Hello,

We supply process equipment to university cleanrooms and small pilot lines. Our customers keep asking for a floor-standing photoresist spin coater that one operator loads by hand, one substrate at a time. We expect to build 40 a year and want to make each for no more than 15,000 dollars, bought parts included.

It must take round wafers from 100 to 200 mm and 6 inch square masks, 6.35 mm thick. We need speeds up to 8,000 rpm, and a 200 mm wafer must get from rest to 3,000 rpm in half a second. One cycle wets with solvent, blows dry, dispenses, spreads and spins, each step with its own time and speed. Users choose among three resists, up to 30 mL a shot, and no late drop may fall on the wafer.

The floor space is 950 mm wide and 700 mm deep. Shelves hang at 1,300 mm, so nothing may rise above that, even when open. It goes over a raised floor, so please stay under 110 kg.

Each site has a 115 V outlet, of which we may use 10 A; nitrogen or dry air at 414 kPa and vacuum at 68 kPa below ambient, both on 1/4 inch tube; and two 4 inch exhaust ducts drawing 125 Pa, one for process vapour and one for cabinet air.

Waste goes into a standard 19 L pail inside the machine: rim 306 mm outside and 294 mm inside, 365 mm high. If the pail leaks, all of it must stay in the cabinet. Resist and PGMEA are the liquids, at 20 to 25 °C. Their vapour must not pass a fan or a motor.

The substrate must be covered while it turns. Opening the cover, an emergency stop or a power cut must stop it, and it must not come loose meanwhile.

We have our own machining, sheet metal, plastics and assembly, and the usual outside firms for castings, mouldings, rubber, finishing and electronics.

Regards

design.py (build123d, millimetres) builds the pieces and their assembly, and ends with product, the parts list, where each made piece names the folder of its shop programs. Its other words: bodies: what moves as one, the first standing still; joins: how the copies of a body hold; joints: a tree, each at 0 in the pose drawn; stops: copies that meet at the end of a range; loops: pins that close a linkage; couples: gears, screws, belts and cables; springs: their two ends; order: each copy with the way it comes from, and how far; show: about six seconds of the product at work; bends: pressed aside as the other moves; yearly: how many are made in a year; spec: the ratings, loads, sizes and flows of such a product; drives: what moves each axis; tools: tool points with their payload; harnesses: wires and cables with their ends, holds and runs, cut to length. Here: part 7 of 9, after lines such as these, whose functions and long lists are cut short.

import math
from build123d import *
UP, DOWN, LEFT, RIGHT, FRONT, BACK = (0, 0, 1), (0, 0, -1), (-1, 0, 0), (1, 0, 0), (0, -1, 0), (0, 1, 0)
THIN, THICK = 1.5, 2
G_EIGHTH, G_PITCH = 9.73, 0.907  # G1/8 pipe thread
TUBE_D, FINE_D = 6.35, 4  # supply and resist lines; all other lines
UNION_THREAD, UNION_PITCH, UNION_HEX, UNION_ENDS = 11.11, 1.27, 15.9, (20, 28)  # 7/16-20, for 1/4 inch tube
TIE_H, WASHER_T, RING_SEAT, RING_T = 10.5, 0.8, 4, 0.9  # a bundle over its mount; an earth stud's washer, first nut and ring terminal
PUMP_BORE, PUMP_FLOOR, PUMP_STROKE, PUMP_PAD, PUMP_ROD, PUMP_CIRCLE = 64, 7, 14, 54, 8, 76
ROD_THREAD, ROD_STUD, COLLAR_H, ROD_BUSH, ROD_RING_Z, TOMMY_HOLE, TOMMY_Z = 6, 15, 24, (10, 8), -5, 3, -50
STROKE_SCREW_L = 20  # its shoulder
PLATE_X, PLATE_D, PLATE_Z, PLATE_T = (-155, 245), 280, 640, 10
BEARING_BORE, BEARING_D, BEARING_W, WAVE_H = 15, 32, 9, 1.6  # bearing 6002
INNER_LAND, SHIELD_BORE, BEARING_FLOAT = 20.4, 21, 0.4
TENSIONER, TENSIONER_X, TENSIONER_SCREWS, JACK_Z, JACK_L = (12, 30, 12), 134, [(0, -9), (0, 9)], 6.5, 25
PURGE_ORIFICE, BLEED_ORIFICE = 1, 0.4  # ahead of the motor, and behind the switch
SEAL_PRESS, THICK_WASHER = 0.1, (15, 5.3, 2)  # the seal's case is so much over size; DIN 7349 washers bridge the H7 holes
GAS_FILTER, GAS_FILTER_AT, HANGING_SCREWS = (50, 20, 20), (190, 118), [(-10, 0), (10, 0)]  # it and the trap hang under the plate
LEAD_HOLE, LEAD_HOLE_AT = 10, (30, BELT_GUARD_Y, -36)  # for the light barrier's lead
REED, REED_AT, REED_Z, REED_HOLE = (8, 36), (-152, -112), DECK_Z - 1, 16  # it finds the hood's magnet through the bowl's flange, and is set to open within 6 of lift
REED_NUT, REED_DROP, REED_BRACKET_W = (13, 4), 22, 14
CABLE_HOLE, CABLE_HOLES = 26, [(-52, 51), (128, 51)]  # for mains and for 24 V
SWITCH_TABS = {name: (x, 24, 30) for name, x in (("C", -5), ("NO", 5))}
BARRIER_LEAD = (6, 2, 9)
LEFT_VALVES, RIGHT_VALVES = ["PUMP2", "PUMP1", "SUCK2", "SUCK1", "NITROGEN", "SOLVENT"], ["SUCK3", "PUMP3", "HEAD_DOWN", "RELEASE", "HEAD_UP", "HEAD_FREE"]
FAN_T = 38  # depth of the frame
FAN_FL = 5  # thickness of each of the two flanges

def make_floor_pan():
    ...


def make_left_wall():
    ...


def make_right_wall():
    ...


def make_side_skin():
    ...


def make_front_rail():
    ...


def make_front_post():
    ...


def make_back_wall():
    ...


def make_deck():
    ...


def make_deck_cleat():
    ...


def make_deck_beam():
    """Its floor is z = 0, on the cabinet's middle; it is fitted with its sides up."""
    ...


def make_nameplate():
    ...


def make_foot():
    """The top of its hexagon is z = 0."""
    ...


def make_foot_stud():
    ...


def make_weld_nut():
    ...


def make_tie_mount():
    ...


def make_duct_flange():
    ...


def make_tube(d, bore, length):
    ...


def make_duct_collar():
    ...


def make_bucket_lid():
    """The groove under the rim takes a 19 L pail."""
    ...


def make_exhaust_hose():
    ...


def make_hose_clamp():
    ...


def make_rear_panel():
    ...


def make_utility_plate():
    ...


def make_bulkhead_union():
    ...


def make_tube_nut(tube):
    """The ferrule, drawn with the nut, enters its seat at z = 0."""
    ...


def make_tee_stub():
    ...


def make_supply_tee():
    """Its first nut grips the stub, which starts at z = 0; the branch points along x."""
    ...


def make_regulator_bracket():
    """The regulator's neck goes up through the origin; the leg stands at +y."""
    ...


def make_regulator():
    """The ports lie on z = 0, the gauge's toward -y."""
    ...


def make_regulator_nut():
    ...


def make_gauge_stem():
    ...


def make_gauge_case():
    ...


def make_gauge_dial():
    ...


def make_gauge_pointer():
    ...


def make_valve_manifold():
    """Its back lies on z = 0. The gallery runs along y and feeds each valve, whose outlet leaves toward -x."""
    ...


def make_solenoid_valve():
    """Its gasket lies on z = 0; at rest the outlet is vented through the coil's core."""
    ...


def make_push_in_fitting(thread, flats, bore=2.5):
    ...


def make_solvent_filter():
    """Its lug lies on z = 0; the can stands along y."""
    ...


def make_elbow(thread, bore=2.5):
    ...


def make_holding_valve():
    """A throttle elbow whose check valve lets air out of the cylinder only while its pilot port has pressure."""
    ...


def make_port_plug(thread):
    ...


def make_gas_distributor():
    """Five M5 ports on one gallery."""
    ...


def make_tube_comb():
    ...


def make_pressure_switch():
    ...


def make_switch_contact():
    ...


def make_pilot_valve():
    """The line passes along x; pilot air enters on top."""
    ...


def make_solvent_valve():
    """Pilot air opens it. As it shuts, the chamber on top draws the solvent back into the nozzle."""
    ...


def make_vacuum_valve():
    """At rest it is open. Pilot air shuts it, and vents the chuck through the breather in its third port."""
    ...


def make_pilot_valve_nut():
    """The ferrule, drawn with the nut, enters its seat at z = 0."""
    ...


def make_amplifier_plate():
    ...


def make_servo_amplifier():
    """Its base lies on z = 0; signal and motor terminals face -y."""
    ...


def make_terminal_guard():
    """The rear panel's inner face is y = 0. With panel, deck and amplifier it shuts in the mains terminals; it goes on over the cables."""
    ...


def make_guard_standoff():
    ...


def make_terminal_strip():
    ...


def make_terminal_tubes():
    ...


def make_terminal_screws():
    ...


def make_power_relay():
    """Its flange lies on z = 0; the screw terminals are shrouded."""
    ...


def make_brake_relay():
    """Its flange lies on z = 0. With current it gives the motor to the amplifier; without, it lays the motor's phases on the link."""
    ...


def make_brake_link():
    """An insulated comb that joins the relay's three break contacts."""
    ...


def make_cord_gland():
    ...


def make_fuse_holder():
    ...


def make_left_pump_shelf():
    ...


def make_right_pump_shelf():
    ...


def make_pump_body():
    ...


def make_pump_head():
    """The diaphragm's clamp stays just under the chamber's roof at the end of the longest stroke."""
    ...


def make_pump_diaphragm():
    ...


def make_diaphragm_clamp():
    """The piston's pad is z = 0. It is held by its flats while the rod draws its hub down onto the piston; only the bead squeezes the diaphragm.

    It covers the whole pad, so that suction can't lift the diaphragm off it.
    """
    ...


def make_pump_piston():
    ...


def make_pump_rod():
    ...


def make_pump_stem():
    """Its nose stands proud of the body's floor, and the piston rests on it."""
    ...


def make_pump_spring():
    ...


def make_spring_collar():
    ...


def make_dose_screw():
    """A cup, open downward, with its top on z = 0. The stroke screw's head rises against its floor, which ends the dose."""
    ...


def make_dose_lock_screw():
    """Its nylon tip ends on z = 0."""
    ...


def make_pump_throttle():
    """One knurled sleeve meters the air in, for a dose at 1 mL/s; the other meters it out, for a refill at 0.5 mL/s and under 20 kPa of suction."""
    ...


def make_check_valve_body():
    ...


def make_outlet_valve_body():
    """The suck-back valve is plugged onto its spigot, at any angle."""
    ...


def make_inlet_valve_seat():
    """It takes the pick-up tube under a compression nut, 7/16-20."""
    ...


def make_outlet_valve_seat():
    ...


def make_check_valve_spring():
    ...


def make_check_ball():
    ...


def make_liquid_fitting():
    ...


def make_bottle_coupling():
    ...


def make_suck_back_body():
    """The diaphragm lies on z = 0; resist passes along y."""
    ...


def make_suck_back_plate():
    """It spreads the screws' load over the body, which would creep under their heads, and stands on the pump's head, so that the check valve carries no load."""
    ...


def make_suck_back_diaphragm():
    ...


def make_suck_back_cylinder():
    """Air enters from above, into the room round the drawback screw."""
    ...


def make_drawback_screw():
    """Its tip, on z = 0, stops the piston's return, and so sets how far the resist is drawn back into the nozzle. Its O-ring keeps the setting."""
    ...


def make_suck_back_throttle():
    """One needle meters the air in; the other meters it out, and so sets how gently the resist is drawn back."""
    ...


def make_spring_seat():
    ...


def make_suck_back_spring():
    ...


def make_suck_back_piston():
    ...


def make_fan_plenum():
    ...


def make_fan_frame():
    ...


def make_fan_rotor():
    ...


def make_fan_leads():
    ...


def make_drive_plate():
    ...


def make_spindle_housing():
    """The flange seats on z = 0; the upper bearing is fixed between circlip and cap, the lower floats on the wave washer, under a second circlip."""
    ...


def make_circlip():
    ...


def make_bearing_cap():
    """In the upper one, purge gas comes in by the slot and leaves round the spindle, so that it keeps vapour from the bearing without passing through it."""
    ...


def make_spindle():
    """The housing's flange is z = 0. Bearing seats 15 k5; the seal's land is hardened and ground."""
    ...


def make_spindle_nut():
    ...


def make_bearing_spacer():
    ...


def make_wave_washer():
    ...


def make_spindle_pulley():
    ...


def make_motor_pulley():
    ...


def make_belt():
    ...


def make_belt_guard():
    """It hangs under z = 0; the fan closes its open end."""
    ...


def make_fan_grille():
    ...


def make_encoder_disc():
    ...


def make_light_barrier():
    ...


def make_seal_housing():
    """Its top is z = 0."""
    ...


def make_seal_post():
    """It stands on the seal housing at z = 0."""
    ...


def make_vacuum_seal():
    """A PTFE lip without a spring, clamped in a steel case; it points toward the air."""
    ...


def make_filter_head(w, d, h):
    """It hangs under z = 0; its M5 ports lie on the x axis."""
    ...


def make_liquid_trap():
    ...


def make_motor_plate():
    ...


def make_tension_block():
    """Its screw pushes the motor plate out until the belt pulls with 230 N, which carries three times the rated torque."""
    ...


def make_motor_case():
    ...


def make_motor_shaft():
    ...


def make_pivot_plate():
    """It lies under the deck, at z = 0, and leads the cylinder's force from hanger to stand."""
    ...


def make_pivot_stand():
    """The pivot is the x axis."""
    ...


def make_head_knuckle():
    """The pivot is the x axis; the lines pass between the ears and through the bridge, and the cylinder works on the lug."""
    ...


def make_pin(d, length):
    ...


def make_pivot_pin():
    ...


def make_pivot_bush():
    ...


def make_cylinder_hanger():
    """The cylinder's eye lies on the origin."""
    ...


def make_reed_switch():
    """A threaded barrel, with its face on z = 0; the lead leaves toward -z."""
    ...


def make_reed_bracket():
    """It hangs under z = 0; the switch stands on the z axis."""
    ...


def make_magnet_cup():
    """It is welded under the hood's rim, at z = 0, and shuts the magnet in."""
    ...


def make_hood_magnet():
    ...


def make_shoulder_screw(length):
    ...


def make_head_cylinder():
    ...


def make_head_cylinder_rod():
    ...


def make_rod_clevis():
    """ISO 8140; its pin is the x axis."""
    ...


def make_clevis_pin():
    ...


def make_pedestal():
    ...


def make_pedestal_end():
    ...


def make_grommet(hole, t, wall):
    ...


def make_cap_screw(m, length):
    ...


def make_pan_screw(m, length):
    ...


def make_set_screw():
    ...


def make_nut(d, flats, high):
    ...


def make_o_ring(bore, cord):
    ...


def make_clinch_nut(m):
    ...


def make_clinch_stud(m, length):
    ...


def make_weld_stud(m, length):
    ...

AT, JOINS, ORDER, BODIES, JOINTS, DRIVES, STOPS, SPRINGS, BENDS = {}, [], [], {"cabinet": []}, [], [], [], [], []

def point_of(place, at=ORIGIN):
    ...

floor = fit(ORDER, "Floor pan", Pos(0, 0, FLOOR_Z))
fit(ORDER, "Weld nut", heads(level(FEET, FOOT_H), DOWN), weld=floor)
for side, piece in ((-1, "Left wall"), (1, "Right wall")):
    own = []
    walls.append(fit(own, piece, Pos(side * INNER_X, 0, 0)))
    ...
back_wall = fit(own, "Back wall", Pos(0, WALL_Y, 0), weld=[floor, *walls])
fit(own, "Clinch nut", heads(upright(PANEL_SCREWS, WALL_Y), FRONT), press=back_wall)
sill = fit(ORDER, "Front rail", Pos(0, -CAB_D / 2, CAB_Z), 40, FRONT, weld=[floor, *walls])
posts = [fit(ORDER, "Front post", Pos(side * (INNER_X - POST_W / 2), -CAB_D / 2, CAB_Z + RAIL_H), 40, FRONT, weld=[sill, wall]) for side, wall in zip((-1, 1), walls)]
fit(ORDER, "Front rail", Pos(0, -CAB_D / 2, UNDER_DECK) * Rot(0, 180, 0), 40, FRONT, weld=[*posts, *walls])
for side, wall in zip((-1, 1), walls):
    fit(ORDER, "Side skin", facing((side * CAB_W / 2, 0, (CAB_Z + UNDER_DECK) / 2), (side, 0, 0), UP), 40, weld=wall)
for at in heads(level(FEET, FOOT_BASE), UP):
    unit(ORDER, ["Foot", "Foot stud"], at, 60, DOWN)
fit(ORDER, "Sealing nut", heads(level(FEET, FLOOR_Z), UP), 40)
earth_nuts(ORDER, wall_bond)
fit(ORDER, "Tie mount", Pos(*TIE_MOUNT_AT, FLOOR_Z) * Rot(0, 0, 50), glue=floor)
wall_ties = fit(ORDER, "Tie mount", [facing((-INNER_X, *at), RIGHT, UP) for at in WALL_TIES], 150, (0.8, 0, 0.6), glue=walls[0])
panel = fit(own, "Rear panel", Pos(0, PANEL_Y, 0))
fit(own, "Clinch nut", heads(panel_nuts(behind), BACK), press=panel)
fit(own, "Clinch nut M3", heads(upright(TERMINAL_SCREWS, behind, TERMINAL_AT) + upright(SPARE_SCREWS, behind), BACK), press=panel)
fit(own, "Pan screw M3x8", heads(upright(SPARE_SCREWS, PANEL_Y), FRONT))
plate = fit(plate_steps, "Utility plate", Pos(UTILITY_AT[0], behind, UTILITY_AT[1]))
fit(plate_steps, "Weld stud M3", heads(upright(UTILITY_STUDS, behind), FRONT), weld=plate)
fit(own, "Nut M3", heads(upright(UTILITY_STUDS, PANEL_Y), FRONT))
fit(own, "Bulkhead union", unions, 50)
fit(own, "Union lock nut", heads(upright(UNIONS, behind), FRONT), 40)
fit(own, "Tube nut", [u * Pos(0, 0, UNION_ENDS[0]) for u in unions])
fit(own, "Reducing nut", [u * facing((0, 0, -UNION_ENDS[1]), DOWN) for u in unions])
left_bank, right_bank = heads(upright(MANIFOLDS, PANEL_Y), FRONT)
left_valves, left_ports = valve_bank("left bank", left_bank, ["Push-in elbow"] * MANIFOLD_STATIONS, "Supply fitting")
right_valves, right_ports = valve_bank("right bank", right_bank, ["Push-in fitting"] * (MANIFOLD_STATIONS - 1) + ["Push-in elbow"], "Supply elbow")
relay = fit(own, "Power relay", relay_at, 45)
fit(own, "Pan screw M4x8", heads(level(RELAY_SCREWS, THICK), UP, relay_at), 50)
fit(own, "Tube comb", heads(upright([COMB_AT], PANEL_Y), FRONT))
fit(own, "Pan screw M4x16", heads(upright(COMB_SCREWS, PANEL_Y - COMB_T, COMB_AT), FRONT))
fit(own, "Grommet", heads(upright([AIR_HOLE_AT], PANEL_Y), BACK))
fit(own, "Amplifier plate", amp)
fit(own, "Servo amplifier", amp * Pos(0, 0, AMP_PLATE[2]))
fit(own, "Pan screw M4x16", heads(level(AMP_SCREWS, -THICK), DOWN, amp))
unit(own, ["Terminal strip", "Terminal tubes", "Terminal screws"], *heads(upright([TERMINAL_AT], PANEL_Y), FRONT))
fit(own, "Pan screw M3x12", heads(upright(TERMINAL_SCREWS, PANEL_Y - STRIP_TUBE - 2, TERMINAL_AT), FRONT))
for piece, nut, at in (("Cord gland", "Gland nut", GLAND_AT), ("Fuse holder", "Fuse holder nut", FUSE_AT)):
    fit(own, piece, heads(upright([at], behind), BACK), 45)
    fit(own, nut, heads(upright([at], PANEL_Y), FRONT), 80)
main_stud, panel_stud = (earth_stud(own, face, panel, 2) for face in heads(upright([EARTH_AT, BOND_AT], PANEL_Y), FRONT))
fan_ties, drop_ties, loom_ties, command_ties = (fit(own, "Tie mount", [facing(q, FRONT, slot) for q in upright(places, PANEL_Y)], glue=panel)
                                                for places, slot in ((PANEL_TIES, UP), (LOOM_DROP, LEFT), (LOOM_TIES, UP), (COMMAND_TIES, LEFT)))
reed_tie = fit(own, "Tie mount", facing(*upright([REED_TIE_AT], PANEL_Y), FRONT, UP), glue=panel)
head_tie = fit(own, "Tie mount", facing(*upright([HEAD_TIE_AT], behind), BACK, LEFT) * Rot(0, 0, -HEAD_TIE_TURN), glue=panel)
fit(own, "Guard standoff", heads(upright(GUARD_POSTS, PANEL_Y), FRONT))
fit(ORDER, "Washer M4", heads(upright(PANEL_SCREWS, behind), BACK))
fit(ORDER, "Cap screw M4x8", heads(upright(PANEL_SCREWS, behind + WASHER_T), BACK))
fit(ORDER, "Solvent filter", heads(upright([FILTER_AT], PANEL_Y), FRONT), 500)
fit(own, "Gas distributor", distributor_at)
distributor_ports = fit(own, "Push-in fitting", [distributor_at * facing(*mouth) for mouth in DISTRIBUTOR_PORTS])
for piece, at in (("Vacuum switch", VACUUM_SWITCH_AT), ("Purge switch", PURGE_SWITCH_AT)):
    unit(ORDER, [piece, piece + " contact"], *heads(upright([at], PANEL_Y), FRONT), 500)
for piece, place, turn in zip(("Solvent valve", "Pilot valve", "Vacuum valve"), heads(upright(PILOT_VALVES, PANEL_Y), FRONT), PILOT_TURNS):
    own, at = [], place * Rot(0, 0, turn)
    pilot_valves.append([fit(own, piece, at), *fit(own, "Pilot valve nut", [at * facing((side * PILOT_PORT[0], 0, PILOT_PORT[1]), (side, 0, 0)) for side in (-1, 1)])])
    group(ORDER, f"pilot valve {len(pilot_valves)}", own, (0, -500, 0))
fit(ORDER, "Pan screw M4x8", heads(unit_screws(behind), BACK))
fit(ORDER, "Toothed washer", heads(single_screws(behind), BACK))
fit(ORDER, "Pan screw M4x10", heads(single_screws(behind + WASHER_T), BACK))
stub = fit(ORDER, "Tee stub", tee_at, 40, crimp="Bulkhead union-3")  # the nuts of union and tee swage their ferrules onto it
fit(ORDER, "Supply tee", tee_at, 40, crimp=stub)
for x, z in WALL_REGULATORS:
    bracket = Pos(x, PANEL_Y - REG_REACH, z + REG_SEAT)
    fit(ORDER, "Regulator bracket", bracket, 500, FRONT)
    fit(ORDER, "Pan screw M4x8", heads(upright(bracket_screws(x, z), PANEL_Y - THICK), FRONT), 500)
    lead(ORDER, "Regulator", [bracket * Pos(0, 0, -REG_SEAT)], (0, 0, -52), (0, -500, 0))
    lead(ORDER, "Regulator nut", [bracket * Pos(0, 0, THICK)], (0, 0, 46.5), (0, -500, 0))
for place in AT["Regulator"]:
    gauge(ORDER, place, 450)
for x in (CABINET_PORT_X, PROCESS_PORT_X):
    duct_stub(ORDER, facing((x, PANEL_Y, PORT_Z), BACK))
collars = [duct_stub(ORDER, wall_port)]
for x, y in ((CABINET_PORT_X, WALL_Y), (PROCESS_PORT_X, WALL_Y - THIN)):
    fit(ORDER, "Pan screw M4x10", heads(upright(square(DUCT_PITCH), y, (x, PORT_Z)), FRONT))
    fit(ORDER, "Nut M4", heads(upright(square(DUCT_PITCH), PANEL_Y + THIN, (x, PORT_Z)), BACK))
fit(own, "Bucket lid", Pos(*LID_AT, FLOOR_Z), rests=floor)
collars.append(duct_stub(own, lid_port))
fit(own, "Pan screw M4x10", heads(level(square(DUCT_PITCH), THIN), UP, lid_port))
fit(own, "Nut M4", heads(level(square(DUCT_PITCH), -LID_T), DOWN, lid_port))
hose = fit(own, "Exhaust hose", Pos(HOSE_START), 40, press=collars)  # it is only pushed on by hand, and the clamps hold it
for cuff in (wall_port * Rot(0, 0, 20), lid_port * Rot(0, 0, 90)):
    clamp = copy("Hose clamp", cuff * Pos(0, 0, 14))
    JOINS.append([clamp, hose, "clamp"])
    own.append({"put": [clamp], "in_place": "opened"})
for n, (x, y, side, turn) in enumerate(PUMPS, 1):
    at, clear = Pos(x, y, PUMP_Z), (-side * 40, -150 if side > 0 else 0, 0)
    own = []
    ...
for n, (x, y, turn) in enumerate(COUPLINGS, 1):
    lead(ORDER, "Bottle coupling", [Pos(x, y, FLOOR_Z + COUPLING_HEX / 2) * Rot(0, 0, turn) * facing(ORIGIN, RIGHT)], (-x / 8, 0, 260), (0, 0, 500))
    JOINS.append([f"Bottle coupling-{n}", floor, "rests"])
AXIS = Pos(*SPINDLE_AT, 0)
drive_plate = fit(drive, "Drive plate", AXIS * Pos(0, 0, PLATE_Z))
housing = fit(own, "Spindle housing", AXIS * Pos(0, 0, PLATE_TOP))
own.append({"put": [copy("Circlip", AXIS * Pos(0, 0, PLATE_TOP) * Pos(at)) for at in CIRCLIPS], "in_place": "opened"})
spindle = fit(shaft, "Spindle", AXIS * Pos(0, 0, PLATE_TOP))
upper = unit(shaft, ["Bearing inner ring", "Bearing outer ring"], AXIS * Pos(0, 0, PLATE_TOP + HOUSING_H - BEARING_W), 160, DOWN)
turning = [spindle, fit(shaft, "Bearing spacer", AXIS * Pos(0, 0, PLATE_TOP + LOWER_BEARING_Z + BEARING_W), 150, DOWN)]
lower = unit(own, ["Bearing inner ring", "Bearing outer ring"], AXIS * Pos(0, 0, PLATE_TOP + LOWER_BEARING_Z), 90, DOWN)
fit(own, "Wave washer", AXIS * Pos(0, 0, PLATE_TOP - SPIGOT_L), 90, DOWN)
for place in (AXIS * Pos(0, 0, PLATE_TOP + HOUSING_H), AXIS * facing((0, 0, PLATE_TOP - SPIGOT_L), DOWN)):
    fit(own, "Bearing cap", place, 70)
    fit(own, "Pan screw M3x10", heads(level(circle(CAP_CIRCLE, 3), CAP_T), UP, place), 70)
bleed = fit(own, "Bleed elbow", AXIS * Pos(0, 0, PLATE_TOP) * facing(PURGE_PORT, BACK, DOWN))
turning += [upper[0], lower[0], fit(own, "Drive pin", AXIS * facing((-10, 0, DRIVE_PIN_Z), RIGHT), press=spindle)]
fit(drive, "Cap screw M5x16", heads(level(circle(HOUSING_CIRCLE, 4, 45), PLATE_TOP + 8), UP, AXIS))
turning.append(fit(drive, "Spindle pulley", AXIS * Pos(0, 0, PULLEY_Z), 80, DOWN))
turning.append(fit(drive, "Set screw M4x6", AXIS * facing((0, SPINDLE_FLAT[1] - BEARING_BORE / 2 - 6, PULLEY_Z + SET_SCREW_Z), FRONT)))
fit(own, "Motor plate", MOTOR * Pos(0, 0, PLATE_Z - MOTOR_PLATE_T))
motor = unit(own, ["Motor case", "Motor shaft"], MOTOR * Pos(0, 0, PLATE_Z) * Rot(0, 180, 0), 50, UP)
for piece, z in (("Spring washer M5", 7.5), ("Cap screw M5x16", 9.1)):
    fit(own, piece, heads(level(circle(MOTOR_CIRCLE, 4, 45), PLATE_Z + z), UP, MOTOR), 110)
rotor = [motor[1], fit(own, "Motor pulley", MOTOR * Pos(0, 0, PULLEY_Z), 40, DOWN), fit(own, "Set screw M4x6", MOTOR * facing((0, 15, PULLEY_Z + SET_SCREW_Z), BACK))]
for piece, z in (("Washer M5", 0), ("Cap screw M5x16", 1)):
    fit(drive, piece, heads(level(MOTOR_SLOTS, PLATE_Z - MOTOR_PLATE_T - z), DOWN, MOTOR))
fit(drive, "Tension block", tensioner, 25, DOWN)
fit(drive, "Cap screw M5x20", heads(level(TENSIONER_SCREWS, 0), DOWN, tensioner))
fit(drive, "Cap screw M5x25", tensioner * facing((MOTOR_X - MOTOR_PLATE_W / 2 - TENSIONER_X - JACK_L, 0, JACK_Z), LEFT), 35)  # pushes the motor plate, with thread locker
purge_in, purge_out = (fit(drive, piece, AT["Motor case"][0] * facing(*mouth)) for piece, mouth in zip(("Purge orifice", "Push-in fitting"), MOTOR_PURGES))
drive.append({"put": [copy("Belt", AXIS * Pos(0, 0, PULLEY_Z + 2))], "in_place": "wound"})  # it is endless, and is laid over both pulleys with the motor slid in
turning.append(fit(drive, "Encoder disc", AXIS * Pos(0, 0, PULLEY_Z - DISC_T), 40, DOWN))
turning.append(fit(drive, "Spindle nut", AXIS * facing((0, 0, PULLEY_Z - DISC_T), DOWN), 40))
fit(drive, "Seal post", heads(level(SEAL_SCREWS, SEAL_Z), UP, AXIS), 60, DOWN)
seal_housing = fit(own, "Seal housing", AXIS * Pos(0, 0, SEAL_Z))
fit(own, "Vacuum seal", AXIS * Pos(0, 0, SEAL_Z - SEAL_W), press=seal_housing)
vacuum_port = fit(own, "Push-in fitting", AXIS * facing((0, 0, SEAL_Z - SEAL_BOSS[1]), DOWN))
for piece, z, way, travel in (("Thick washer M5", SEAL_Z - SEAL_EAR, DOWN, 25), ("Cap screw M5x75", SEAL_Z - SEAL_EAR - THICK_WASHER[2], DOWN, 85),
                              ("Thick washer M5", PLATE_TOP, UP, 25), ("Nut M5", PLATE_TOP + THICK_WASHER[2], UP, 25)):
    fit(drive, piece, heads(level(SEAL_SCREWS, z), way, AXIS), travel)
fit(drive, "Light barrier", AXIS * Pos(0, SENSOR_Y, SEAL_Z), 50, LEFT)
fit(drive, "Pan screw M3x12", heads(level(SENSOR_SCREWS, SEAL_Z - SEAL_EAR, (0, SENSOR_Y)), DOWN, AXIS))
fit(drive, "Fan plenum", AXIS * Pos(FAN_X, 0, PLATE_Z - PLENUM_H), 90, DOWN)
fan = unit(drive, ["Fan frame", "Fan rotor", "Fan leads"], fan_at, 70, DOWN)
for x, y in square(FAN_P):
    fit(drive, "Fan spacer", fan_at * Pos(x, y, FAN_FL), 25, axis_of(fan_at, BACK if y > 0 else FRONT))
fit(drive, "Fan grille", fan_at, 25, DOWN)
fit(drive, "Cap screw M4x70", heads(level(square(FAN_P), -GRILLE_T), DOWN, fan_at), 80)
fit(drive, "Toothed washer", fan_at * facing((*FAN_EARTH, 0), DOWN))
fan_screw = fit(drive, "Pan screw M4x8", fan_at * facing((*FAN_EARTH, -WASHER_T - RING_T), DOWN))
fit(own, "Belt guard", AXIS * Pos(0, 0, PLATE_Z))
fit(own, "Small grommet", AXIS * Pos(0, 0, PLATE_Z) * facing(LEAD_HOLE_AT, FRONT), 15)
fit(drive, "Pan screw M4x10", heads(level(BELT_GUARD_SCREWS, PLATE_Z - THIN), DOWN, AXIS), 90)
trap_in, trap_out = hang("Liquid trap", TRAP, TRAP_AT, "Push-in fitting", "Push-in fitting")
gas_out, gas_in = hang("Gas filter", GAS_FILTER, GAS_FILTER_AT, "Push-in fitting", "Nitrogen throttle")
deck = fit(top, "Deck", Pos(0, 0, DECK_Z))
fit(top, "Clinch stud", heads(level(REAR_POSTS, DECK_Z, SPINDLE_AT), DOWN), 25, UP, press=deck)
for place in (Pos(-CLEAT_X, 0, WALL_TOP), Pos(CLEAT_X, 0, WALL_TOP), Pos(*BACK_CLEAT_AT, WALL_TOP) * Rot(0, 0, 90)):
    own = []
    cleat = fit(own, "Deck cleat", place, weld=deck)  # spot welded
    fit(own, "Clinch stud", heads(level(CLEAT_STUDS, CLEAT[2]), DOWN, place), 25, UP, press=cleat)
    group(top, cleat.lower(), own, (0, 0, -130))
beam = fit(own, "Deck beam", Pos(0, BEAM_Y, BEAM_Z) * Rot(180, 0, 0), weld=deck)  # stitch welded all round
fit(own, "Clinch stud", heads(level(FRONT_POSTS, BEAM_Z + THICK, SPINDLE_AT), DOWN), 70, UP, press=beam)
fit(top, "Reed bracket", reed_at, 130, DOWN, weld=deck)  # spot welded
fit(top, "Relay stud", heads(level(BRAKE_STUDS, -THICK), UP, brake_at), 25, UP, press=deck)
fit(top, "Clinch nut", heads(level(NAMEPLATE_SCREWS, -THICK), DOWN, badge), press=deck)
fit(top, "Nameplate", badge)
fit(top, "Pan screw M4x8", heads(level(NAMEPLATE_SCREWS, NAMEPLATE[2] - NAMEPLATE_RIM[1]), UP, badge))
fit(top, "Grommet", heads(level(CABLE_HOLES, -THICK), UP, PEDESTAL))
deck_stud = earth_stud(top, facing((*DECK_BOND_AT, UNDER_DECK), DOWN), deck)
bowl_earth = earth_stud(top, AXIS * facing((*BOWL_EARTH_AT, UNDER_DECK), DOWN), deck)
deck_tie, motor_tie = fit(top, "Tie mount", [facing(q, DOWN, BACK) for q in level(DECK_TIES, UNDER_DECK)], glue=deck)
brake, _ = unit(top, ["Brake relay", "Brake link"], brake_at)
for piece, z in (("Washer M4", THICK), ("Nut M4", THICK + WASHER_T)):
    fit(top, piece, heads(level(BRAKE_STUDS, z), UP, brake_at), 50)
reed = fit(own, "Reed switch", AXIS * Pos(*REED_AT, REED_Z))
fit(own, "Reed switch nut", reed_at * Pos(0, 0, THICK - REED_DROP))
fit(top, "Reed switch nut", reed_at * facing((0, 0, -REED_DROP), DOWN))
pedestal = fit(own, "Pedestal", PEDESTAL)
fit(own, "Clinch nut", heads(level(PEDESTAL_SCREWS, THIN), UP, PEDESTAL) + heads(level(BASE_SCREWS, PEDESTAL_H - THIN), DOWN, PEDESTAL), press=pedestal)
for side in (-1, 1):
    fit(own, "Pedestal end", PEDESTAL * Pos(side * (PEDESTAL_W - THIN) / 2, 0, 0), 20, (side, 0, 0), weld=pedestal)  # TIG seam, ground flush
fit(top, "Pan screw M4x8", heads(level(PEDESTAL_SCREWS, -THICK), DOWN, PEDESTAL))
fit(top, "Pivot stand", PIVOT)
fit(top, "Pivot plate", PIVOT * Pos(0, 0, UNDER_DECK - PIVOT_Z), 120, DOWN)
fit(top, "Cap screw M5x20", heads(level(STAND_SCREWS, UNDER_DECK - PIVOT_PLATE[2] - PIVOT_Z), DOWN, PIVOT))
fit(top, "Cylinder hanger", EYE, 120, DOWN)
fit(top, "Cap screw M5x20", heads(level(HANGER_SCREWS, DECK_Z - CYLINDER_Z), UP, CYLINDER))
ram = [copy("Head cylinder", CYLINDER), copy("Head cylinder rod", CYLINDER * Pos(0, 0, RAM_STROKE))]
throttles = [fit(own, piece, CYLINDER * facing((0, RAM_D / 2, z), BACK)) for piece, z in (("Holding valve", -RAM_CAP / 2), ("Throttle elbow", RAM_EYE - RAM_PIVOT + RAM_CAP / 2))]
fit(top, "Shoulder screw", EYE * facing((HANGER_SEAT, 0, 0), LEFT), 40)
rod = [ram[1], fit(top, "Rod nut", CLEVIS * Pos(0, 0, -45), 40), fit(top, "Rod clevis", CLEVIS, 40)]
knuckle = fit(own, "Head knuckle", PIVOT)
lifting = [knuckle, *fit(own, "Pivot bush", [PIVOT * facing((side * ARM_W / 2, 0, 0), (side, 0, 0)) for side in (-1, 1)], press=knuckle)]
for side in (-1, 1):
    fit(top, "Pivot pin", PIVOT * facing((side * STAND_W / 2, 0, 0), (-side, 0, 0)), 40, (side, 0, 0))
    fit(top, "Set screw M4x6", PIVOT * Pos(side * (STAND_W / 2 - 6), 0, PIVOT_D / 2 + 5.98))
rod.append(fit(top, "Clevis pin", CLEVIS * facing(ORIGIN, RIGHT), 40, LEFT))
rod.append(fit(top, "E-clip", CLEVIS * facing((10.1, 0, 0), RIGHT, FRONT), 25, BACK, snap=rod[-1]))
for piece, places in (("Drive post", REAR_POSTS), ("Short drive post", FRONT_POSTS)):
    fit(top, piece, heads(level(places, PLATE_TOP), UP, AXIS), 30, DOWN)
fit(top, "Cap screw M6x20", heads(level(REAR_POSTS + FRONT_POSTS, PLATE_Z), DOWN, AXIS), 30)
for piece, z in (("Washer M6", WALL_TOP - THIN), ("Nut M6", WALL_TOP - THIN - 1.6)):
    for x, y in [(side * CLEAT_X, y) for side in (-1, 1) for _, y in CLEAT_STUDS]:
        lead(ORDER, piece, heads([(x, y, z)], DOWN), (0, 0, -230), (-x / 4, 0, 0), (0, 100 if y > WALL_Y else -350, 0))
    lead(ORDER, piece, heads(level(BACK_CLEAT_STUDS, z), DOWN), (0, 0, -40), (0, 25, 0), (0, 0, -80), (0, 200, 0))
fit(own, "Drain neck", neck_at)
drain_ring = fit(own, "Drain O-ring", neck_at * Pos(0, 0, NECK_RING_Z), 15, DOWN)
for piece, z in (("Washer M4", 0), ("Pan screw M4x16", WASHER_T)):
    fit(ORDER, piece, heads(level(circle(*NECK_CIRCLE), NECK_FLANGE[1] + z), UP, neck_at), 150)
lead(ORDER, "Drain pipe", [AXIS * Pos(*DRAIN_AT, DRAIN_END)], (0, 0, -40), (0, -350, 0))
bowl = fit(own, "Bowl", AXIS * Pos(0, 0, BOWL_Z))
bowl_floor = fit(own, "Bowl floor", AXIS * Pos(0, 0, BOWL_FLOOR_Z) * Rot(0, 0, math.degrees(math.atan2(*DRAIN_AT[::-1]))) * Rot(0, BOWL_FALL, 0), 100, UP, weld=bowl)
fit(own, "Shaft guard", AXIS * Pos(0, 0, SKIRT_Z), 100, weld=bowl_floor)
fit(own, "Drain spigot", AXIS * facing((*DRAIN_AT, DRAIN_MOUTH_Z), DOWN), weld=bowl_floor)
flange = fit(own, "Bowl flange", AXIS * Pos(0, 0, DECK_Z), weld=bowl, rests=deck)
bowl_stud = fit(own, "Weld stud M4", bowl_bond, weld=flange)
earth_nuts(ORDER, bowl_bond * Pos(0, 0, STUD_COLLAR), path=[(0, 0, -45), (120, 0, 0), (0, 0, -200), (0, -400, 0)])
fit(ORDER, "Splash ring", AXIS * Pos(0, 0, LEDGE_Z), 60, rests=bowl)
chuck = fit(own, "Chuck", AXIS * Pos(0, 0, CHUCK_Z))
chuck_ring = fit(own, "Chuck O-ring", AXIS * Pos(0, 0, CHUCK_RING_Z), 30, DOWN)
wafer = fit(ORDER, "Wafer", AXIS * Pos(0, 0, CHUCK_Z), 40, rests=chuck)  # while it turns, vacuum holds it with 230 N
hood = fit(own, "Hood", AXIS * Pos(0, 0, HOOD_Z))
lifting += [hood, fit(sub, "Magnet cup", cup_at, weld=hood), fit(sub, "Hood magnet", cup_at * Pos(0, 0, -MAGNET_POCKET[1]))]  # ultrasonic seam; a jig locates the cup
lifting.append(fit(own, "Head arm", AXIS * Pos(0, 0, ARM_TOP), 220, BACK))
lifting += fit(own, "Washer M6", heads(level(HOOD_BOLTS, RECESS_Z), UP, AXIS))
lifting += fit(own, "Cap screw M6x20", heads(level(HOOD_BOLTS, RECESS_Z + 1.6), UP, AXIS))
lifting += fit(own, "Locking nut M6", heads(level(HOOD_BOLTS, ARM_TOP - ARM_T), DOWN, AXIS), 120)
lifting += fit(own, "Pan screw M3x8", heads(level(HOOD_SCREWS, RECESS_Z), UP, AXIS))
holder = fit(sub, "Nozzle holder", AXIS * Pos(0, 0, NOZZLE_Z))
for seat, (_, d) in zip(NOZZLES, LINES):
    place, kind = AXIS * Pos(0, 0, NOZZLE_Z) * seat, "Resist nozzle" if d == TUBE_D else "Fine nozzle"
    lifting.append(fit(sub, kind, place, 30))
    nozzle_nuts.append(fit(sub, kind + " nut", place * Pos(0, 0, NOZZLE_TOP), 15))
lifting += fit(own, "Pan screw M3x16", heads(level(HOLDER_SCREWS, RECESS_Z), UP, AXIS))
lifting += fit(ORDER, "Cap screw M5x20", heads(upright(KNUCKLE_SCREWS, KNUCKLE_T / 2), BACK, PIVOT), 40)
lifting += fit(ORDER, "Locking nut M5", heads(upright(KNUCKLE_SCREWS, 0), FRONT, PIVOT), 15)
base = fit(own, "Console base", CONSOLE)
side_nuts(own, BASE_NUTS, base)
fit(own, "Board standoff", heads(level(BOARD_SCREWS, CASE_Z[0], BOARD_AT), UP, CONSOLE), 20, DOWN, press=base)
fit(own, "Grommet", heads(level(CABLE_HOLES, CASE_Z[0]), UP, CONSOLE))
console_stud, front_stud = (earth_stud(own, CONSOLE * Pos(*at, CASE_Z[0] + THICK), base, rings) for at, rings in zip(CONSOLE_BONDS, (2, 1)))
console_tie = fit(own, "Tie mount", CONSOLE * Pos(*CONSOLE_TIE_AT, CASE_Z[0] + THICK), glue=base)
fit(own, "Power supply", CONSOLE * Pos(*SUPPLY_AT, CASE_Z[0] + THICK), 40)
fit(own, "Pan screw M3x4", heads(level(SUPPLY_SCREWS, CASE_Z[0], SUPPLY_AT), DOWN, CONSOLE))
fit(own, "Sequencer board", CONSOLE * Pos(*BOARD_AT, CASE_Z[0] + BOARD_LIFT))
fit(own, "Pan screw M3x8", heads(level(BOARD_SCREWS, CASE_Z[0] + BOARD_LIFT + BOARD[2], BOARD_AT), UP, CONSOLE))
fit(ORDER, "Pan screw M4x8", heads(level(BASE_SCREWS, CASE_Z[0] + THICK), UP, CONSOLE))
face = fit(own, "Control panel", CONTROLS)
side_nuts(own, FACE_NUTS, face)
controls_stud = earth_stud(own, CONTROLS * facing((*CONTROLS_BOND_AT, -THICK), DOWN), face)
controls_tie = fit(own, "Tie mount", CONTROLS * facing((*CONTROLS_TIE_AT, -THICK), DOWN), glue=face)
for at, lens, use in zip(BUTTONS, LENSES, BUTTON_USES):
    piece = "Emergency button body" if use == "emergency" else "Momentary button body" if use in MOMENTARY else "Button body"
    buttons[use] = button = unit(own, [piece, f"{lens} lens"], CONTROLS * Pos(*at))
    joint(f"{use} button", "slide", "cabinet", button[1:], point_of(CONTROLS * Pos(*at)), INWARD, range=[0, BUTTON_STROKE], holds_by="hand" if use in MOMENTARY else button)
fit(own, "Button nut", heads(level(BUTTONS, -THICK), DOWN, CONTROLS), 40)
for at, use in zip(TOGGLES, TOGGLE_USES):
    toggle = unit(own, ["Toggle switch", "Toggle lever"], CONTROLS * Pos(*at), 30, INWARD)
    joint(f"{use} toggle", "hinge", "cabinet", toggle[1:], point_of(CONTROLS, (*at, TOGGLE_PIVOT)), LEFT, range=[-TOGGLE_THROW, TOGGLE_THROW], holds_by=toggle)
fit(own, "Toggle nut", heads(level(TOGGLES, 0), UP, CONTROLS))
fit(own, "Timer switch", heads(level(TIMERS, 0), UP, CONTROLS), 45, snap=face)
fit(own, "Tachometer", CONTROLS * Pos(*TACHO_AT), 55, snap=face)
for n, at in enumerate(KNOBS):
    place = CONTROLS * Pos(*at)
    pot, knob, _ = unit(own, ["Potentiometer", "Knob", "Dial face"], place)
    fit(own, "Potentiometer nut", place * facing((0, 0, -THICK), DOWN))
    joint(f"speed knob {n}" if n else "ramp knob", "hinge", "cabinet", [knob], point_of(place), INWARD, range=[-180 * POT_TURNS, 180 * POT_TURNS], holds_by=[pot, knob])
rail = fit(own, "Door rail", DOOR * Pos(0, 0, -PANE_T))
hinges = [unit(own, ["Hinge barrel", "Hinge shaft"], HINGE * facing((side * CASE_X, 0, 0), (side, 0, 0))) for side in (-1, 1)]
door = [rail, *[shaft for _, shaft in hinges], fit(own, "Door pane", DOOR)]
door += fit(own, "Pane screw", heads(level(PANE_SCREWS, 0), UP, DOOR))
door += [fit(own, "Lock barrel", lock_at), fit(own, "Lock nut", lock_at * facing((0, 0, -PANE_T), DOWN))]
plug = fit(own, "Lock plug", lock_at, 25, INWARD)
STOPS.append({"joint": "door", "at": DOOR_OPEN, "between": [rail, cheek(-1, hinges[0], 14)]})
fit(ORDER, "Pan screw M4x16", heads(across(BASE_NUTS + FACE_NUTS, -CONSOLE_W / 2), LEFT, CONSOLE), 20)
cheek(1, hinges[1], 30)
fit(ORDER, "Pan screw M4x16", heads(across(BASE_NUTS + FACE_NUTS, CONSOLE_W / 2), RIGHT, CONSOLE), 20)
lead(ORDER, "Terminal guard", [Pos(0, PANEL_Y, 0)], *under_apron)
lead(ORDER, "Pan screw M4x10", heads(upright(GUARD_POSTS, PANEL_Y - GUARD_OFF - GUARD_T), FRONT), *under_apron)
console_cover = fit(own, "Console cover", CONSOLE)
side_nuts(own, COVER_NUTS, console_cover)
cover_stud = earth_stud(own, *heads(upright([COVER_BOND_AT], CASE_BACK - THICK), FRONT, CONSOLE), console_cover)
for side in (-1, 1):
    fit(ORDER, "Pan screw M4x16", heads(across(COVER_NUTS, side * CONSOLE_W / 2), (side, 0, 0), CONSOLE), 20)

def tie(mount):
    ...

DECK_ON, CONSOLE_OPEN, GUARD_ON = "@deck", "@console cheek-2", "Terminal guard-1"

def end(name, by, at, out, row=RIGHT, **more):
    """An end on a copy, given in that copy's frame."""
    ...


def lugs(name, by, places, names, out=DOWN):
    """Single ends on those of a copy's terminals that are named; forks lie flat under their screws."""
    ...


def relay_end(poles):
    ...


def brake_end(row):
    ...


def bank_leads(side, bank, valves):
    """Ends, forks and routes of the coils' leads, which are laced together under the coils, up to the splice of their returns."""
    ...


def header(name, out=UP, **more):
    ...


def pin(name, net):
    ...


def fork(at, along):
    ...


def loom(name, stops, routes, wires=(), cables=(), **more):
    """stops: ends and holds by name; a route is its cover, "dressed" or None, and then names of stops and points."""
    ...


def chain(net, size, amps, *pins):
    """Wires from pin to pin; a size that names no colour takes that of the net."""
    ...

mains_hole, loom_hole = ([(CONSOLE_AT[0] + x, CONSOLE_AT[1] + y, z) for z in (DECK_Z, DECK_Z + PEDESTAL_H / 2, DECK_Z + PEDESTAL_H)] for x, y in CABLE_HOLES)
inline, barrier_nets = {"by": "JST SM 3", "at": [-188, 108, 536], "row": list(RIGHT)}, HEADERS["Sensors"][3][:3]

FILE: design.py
loom("Barrier lead", {"barrier": end("Light barrier-1", "lead", BARRIER_LEAD, RIGHT, BACK), "plug": {**inline, "out": list(FRONT), "mates": "Cabinet loom.barrier", "fitted_in_place": True}},
     [("sleeve", "barrier", (-179, 42, 604), point_of(AXIS * Pos(0, 0, PLATE_Z), LEAD_HOLE_AT), (-177, 78, 590), (-185, 76, 550), "plug")],
     [wire for n, net in enumerate(barrier_nets, 1) for wire in chain(net, "AWG26", 0.03, f"barrier.{n}", f"plug.{n}")])
(left_stops, left_routes), (right_stops, right_routes) = bank_leads("left", left_bank, left_valves), bank_leads("right", right_bank, right_valves)
loom("Cabinet loom",
     {"Valves": header("Valves", fitted_in_place=True), "Sensors": header("Sensors", fitted_in_place=True), "board fork": fork((296, 244, 912), (1, -1, 0)), "console tie": tie(controls_tie),
      **{f"tie {n}": tie(mount) for n, mount in enumerate(drop_ties + loom_ties, 1)}, **{f"reed tie {n}": tie(mount) for n, mount in enumerate([reed_tie, *wall_ties], 1)},
      "bank fork": fork((347, 146, 600), DOWN), "vacuum fork": fork((222, 151, 524), LEFT), "reed fork": fork((-204, 149, 545), LEFT),
      "purge fork": fork((-42, 143, 541), LEFT), "barrier fork": fork((-172, 148, 545), LEFT),
      "relay fork": fork((338, 146, 736), (0.3, 0.1, -1)), "coil": relay_end("coil"), "brake coil": brake_end("coil"), **left_stops, **right_stops,
      **{use: lugs(f"{use.capitalize()} switch contact-1", "spade 4.8", SWITCH_TABS, ["C", "NO"], BACK) for use in ("vacuum", "purge")},
      "reed": end(reed, "lead", (0, 0, -REED[1]), DOWN, BACK), "barrier": {**inline, "out": list(BACK), "mates": "Barrier lead.plug"}},
     [("ties", "Valves", (262, 270, 912), "board fork"), ("ties", "Sensors", (283, 266, 908), "board fork"),
      ("spiral", "board fork", (322, 205, 918), (329, 168, 922), "console tie", *[(x + 3, y - 2, z) for x, y, z in loom_hole[::-1]], "relay fork", "tie 1", "tie 2", "bank fork",
       (322, 130, 574), (290, 140, 535), "tie 3", "vacuum fork", "tie 4", (100, 155, 550), "tie 5", "purge fork", (-90, 152, 539), "tie 6", "barrier fork", "reed fork",
       (-232, 151, 540), "left splice"),
      *left_routes, *right_routes, ("sleeve", "relay fork", (334, 130, 716), (300, 131, 712), "coil"), ("sleeve", "relay fork", (346, 132, 718), (348, 106, 732), (334, 90, 753), "brake coil"),
      ("spiral", "bank fork", "right splice"), ("twisted", "vacuum fork", (192, 140, 490), (160, 132, 462), (122, 131, 450), "vacuum"),
      ("twisted", "purge fork", (-58, 132, 580), (-72, 131, 620), "purge"),
      ("sleeve", "reed fork", (-240, 142, 556), (-285, 146, 569), "reed tie 1", (-372, 142, 595), (-380, 122, 665), "reed tie 2", "reed tie 3", (-370, -94, 696), "reed"),
      ("sleeve", "barrier fork", "barrier")],
     [*[wire for side, nets in (("left", LEFT_VALVES), ("right", RIGHT_VALVES)) for n, net in enumerate(nets, 1)
        for wire in chain(net, "AWG24", 0.05, pin("Valves", net), f"{side} coil {n}.1") + chain("GND", "AWG24", 0.05, f"{side} coil {n}.2", f"{side} splice.1")],
      *chain("GND", "AWG24", 0.25, "Valves.1", "left splice.1"), *chain("GND", "AWG24", 0.45, "Valves.14", "brake coil.2", "coil.2", "right splice.1"),
      *chain("ARMED", "AWG24", 0.2, pin("Sensors", "ARMED"), "coil.1", "reed.1"), *chain("HEAD_SHUT", "AWG24", 0.11, pin("Sensors", "HEAD_SHUT"), "brake coil.1", "reed.2"),
      *chain("SAFE", "AWG24", 0.4, pin("Sensors", "SAFE"), "vacuum.C"), *chain("GRIPPED", "AWG24 white", 0.4, "vacuum.NO", "purge.C"), *chain("READY", "AWG24", 0.4, "purge.NO", pin("Sensors", "READY")),
      *[wire for n, net in enumerate(barrier_nets, 1) for wire in chain(net, "AWG26", 0.03, pin("Sensors", net), f"barrier.{n}")]],
     after=CONSOLE_OPEN)


def copies(piece, shape):
    return [place * shape for place in AT[piece]]


if __name__ == "__main__":
    assembly = Compound(children=[
        AT["Floor pan"][0] * make_floor_pan(),  # Floor pan-1
        AT["Left wall"][0] * make_left_wall(),  # Left wall-1
        *copies("Clinch nut", make_clinch_nut(4)),  # Clinch nut
        *copies("Clinch nut M3", make_clinch_nut(3)),  # Clinch nut M3
        AT["Right wall"][0] * make_right_wall(),  # Right wall-1
        AT["Back wall"][0] * make_back_wall(),  # Back wall-1
        *copies("Front rail", make_front_rail()),  # Front rail
        *copies("Front post", make_front_post()),  # Front post
        *copies("Side skin", make_side_skin()),  # Side skin
        *copies("Weld nut", make_weld_nut()),  # Weld nut
        *copies("Foot", make_foot()),  # Foot
        *copies("Foot stud", make_foot_stud()),  # Foot stud
        *copies("Sealing nut", make_nut(8, 13, 8.5)),  # Sealing nut
        *copies("Tie mount", make_tie_mount()),  # Tie mount
        AT["Rear panel"][0] * make_rear_panel(),  # Rear panel-1
        AT["Utility plate"][0] * make_utility_plate(),  # Utility plate-1
        *copies("Weld stud M3", make_weld_stud(3, 8)),  # Weld stud M3
        *copies("Nut M3", make_nut(3, 5.5, 2.4)),  # Nut M3
        *copies("Bulkhead union", make_bulkhead_union()),  # Bulkhead union
        *copies("Union lock nut", make_nut(UNION_THREAD, UNION_HEX, 4)),  # Union lock nut
        *copies("Tube nut", make_tube_nut(TUBE_D)),  # Tube nut
        *copies("Reducing nut", make_tube_nut(FINE_D)),  # Reducing nut
        *copies("Valve manifold", make_valve_manifold()),  # Valve manifold
        *copies("Cap screw M4x20", make_cap_screw(4, 20)),  # Cap screw M4x20
        *copies("Solenoid valve", make_solenoid_valve()),  # Solenoid valve
        *copies("Cap screw M3x20", make_cap_screw(3, 20)),  # Cap screw M3x20
        AT["Supply fitting"][0] * make_push_in_fitting(G_EIGHTH, 13),  # Supply fitting-1
        AT["Supply elbow"][0] * make_elbow(G_EIGHTH),  # Supply elbow-1
        *copies("Gallery plug", make_port_plug(G_EIGHTH)),  # Gallery plug
        AT["Power relay"][0] * make_power_relay(),  # Power relay-1
        *copies("Push-in fitting", make_push_in_fitting(5, 10)),  # Push-in fitting
        *copies("Push-in elbow", make_elbow(5)),  # Push-in elbow
        AT["Tube comb"][0] * make_tube_comb(),  # Tube comb-1
        *copies("Pan screw M4x16", make_pan_screw(4, 16)),  # Pan screw M4x16
        *copies("Grommet", make_grommet(CABLE_HOLE, THICK, 3)),  # Grommet
        AT["Small grommet"][0] * make_grommet(LEAD_HOLE, THIN, 2),  # Small grommet-1
        AT["Reed switch"][0] * make_reed_switch(),  # Reed switch-1
        *copies("Reed switch nut", make_nut(REED[0], *REED_NUT)),  # Reed switch nut
        AT["Reed bracket"][0] * make_reed_bracket(),  # Reed bracket-1
        AT["Magnet cup"][0] * make_magnet_cup(),  # Magnet cup-1
        AT["Hood magnet"][0] * make_hood_magnet(),  # Hood magnet-1
        AT["Brake relay"][0] * make_brake_relay(),  # Brake relay-1
        AT["Brake link"][0] * make_brake_link(),  # Brake link-1
        *copies("Relay stud", make_clinch_stud(4, 12)),  # Relay stud
        AT["Amplifier plate"][0] * make_amplifier_plate(),  # Amplifier plate-1
        AT["Servo amplifier"][0] * make_servo_amplifier(),  # Servo amplifier-1
        *copies("Pan screw M4x10", make_pan_screw(4, 10)),  # Pan screw M4x10
        AT["Terminal strip"][0] * make_terminal_strip(),  # Terminal strip-1
        AT["Terminal tubes"][0] * make_terminal_tubes(),  # Terminal tubes-1
        AT["Terminal screws"][0] * make_terminal_screws(),  # Terminal screws-1
        *copies("Pan screw M3x10", make_pan_screw(3, 10)),  # Pan screw M3x10
        *copies("Pan screw M3x12", make_pan_screw(3, 12)),  # Pan screw M3x12
        AT["Cord gland"][0] * make_cord_gland(),  # Cord gland-1
        AT["Gland nut"][0] * make_nut(16, 19, 2.8),  # Gland nut-1
        AT["Fuse holder"][0] * make_fuse_holder(),  # Fuse holder-1
        AT["Fuse holder nut"][0] * make_nut(12, 15, 2.5),  # Fuse holder nut-1
        *copies("Toothed washer", make_tube(8, 4.3, WASHER_T)),  # Toothed washer
        *copies("Nut M4", make_nut(4, 7, 3.2)),  # Nut M4
        *copies("Guard standoff", make_guard_standoff()),  # Guard standoff
        AT["Terminal guard"][0] * make_terminal_guard(),  # Terminal guard-1
        *copies("Washer M4", make_tube(9, 4.3, WASHER_T)),  # Washer M4
        *copies("Cap screw M4x8", make_cap_screw(4, 8)),  # Cap screw M4x8
        AT["Solvent filter"][0] * make_solvent_filter(),  # Solvent filter-1
        AT["Gas distributor"][0] * make_gas_distributor(),  # Gas distributor-1
        AT["Vacuum switch"][0] * make_pressure_switch(),  # Vacuum switch-1
        AT["Vacuum switch contact"][0] * make_switch_contact(),  # Vacuum switch contact-1
        AT["Purge switch"][0] * make_pressure_switch(),  # Purge switch-1
        AT["Purge switch contact"][0] * make_switch_contact(),  # Purge switch contact-1
        AT["Solvent valve"][0] * make_solvent_valve(),  # Solvent valve-1
        AT["Pilot valve"][0] * make_pilot_valve(),  # Pilot valve-1
        AT["Vacuum valve"][0] * make_vacuum_valve(),  # Vacuum valve-1
        *copies("Pilot valve nut", make_pilot_valve_nut()),  # Pilot valve nut
        *copies("Pan screw M4x8", make_pan_screw(4, 8)),  # Pan screw M4x8
        AT["Supply tee"][0] * make_supply_tee(),  # Supply tee-1
        AT["Tee stub"][0] * make_tee_stub(),  # Tee stub-1
        *copies("Regulator bracket", make_regulator_bracket()),  # Regulator bracket
        *copies("Regulator", make_regulator()),  # Regulator
        *copies("Regulator nut", make_regulator_nut()),  # Regulator nut
        *copies("Gauge stem", make_gauge_stem()),  # Gauge stem
        *copies("Gauge case", make_gauge_case()),  # Gauge case
        *copies("Gauge dial", make_gauge_dial()),  # Gauge dial
        *copies("Gauge pointer", make_gauge_pointer()),  # Gauge pointer
        *copies("Duct flange", make_duct_flange()),  # Duct flange
        *copies("Duct collar", make_duct_collar()),  # Duct collar
        AT["Bucket lid"][0] * make_bucket_lid(),  # Bucket lid-1
        AT["Exhaust hose"][0] * make_exhaust_hose(),  # Exhaust hose-1
        *copies("Hose clamp", make_hose_clamp()),  # Hose clamp
        *copies("Left pump shelf", make_left_pump_shelf()),  # Left pump shelf
        *copies("Pump body", make_pump_body()),  # Pump body
        *copies("Pump stem", make_pump_stem()),  # Pump stem
        *copies("Rod O-ring", make_o_ring(7.5, 1.5)),  # Rod O-ring
        *copies("Stem O-ring", make_o_ring(18, 1.5)),  # Stem O-ring
        *copies("Rod bush", make_tube(ROD_BUSH[0], PUMP_ROD, ROD_BUSH[1])),  # Rod bush
        *copies("Pump rod", make_pump_rod()),  # Pump rod
        *copies("Diaphragm clamp", make_diaphragm_clamp()),  # Diaphragm clamp
        *copies("Dose lock screw", make_dose_lock_screw()),  # Dose lock screw
        *copies("Pump piston", make_pump_piston()),  # Pump piston
        *copies("Piston O-ring", make_o_ring(59, 2.5)),  # Piston O-ring
        *copies("Pump spring", make_pump_spring()),  # Pump spring
        *copies("Spring collar", make_spring_collar()),  # Spring collar
        *copies("Dose screw", make_dose_screw()),  # Dose screw
        *copies("Stroke screw", make_shoulder_screw(STROKE_SCREW_L)),  # Stroke screw
        *copies("Pump diaphragm", make_pump_diaphragm()),  # Pump diaphragm
        *copies("Pump head", make_pump_head()),  # Pump head
        *copies("Cap screw M4x35", make_cap_screw(4, 35)),  # Cap screw M4x35
        *copies("Pump throttle", make_pump_throttle()),  # Pump throttle
        *copies("Check valve body", make_check_valve_body()),  # Check valve body
        *copies("Outlet valve body", make_outlet_valve_body()),  # Outlet valve body
        *copies("Port O-ring", make_o_ring(5.5, 1.5)),  # Port O-ring
        *copies("Check valve spring", make_check_valve_spring()),  # Check valve spring
        *copies("Check ball", make_check_ball()),  # Check ball
        *copies("Inlet valve seat", make_inlet_valve_seat()),  # Inlet valve seat
        *copies("Pick-up nut", make_tube_nut(TUBE_D)),  # Pick-up nut
        *copies("Outlet valve seat", make_outlet_valve_seat()),  # Outlet valve seat
        *copies("Suck-back cylinder", make_suck_back_cylinder()),  # Suck-back cylinder
        *copies("Suck-back piston", make_suck_back_piston()),  # Suck-back piston
        *copies("Suck-back O-ring", make_o_ring(17, 1.5)),  # Suck-back O-ring
        *copies("Suck-back spring", make_suck_back_spring()),  # Suck-back spring
        *copies("Spring seat", make_spring_seat()),  # Spring seat

        *copies("Suck-back diaphragm", make_suck_back_diaphragm()),  # Suck-back diaphragm
        *copies("Suck-back body", make_suck_back_body()),  # Suck-back body
        *copies("Suck-back plate", make_suck_back_plate()),  # Suck-back plate
        *copies("Suck-back throttle", make_suck_back_throttle()),  # Suck-back throttle
        *copies("Cap screw M3x30", make_cap_screw(3, 30)),  # Cap screw M3x30
        *copies("Drawback screw", make_drawback_screw()),  # Drawback screw
        *copies("Drawback O-ring", make_o_ring(3.5, 1.5)),  # Drawback O-ring
        *copies("Liquid fitting", make_liquid_fitting()),  # Liquid fitting
        AT["Right pump shelf"][0] * make_right_pump_shelf(),  # Right pump shelf-1
        *copies("Bottle coupling", make_bottle_coupling()),  # Bottle coupling
        AT["Drive plate"][0] * make_drive_plate(),  # Drive plate-1
        AT["Spindle housing"][0] * make_spindle_housing(),  # Spindle housing-1
        *copies("Circlip", make_circlip()),  # Circlip
        AT["Spindle"][0] * make_spindle(),  # Spindle-1
        *copies("Bearing inner ring", make_tube(INNER_LAND, BEARING_BORE, BEARING_W)),  # Bearing inner ring
        *copies("Bearing outer ring", make_tube(BEARING_D, SHIELD_BORE, BEARING_W)),  # Bearing outer ring
        AT["Bearing spacer"][0] * make_bearing_spacer(),  # Bearing spacer-1
        AT["Wave washer"][0] * make_wave_washer(),  # Wave washer-1
        *copies("Bearing cap", make_bearing_cap()),  # Bearing cap
        AT["Drive pin"][0] * make_pin(3, 20),  # Drive pin-1
        *copies("Cap screw M5x16", make_cap_screw(5, 16)),  # Cap screw M5x16
        AT["Spindle pulley"][0] * make_spindle_pulley(),  # Spindle pulley-1
        *copies("Set screw M4x6", make_set_screw()),  # Set screw M4x6
        AT["Motor plate"][0] * make_motor_plate(),  # Motor plate-1
        AT["Tension block"][0] * make_tension_block(),  # Tension block-1
        AT["Cap screw M5x25"][0] * make_cap_screw(5, JACK_L),  # Cap screw M5x25-1
        *copies("Washer M5", make_tube(10, 5.3, 1)),  # Washer M5
        *copies("Spring washer M5", make_tube(8.8, 5.1, 1.6)),  # Spring washer M5
        AT["Motor case"][0] * make_motor_case(),  # Motor case-1
        AT["Motor shaft"][0] * make_motor_shaft(),  # Motor shaft-1
        AT["Motor pulley"][0] * make_motor_pulley(),  # Motor pulley-1
        AT["Belt"][0] * make_belt(),  # Belt-1
        AT["Encoder disc"][0] * make_encoder_disc(),  # Encoder disc-1
        AT["Spindle nut"][0] * make_spindle_nut(),  # Spindle nut-1
        *copies("Seal post", make_seal_post()),  # Seal post
        AT["Seal housing"][0] * make_seal_housing(),  # Seal housing-1
        AT["Vacuum seal"][0] * make_vacuum_seal(),  # Vacuum seal-1
        *copies("Thick washer M5", make_tube(*THICK_WASHER)),  # Thick washer M5
        *copies("Cap screw M5x75", make_cap_screw(5, 75)),  # Cap screw M5x75
        *copies("Nut M5", make_nut(5, 8, 4.7)),  # Nut M5
        AT["Liquid trap"][0] * make_liquid_trap(),  # Liquid trap-1
        AT["Gas filter"][0] * make_filter_head(*GAS_FILTER),  # Gas filter-1
        AT["Nitrogen throttle"][0] * make_elbow(5),  # Nitrogen throttle-1
        AT["Purge orifice"][0] * make_push_in_fitting(5, 10, PURGE_ORIFICE),  # Purge orifice-1
        AT["Bleed elbow"][0] * make_elbow(5, BLEED_ORIFICE),  # Bleed elbow-1
        AT["Light barrier"][0] * make_light_barrier(),  # Light barrier-1
        AT["Fan plenum"][0] * make_fan_plenum(),  # Fan plenum-1
        AT["Fan frame"][0] * make_fan_frame(),  # Fan frame-1
        AT["Fan rotor"][0] * make_fan_rotor(),  # Fan rotor-1
        AT["Fan leads"][0] * make_fan_leads(),  # Fan leads-1
        *copies("Fan spacer", make_tube(8, 4.3, FAN_T - 2 * FAN_FL)),  # Fan spacer
        AT["Fan grille"][0] * make_fan_grille(),  # Fan grille-1
        *copies("Cap screw M4x70", make_cap_screw(4, 70)),  # Cap screw M4x70
        AT["Belt guard"][0] * make_belt_guard(),  # Belt guard-1
        AT["Deck"][0] * make_deck(),  # Deck-1
        *copies("Clinch stud", make_clinch_stud(6, 15)),  # Clinch stud
        *copies("Earth stud", make_clinch_stud(4, 12)),  # Earth stud
        *copies("Deck cleat", make_deck_cleat()),  # Deck cleat
        AT["Deck beam"][0] * make_deck_beam(),  # Deck beam-1
        AT["Nameplate"][0] * make_nameplate(),  # Nameplate-1
        AT["Pedestal"][0] * make_pedestal(),  # Pedestal-1
        *copies("Pedestal end", make_pedestal_end()),  # Pedestal end
        AT["Pivot stand"][0] * make_pivot_stand(),  # Pivot stand-1
        AT["Pivot plate"][0] * make_pivot_plate(),  # Pivot plate-1
        AT["Cylinder hanger"][0] * make_cylinder_hanger(),  # Cylinder hanger-1
        AT["Head cylinder"][0] * make_head_cylinder(),  # Head cylinder-1
        AT["Head cylinder rod"][0] * make_head_cylinder_rod(),  # Head cylinder rod-1
        AT["Throttle elbow"][0] * make_elbow(G_EIGHTH),  # Throttle elbow-1
        AT["Holding valve"][0] * make_holding_valve(),  # Holding valve-1
        AT["Shoulder screw"][0] * make_shoulder_screw(16.2),  # Shoulder screw-1
        AT["Rod nut"][0] * make_nut(10, 16, 5),  # Rod nut-1
        AT["Rod clevis"][0] * make_rod_clevis(),  # Rod clevis-1
        AT["Head knuckle"][0] * make_head_knuckle(),  # Head knuckle-1
        *copies("Pivot bush", make_pivot_bush()),  # Pivot bush
        *copies("Pivot pin", make_pivot_pin()),  # Pivot pin
        AT["Clevis pin"][0] * make_clevis_pin(),  # Clevis pin-1
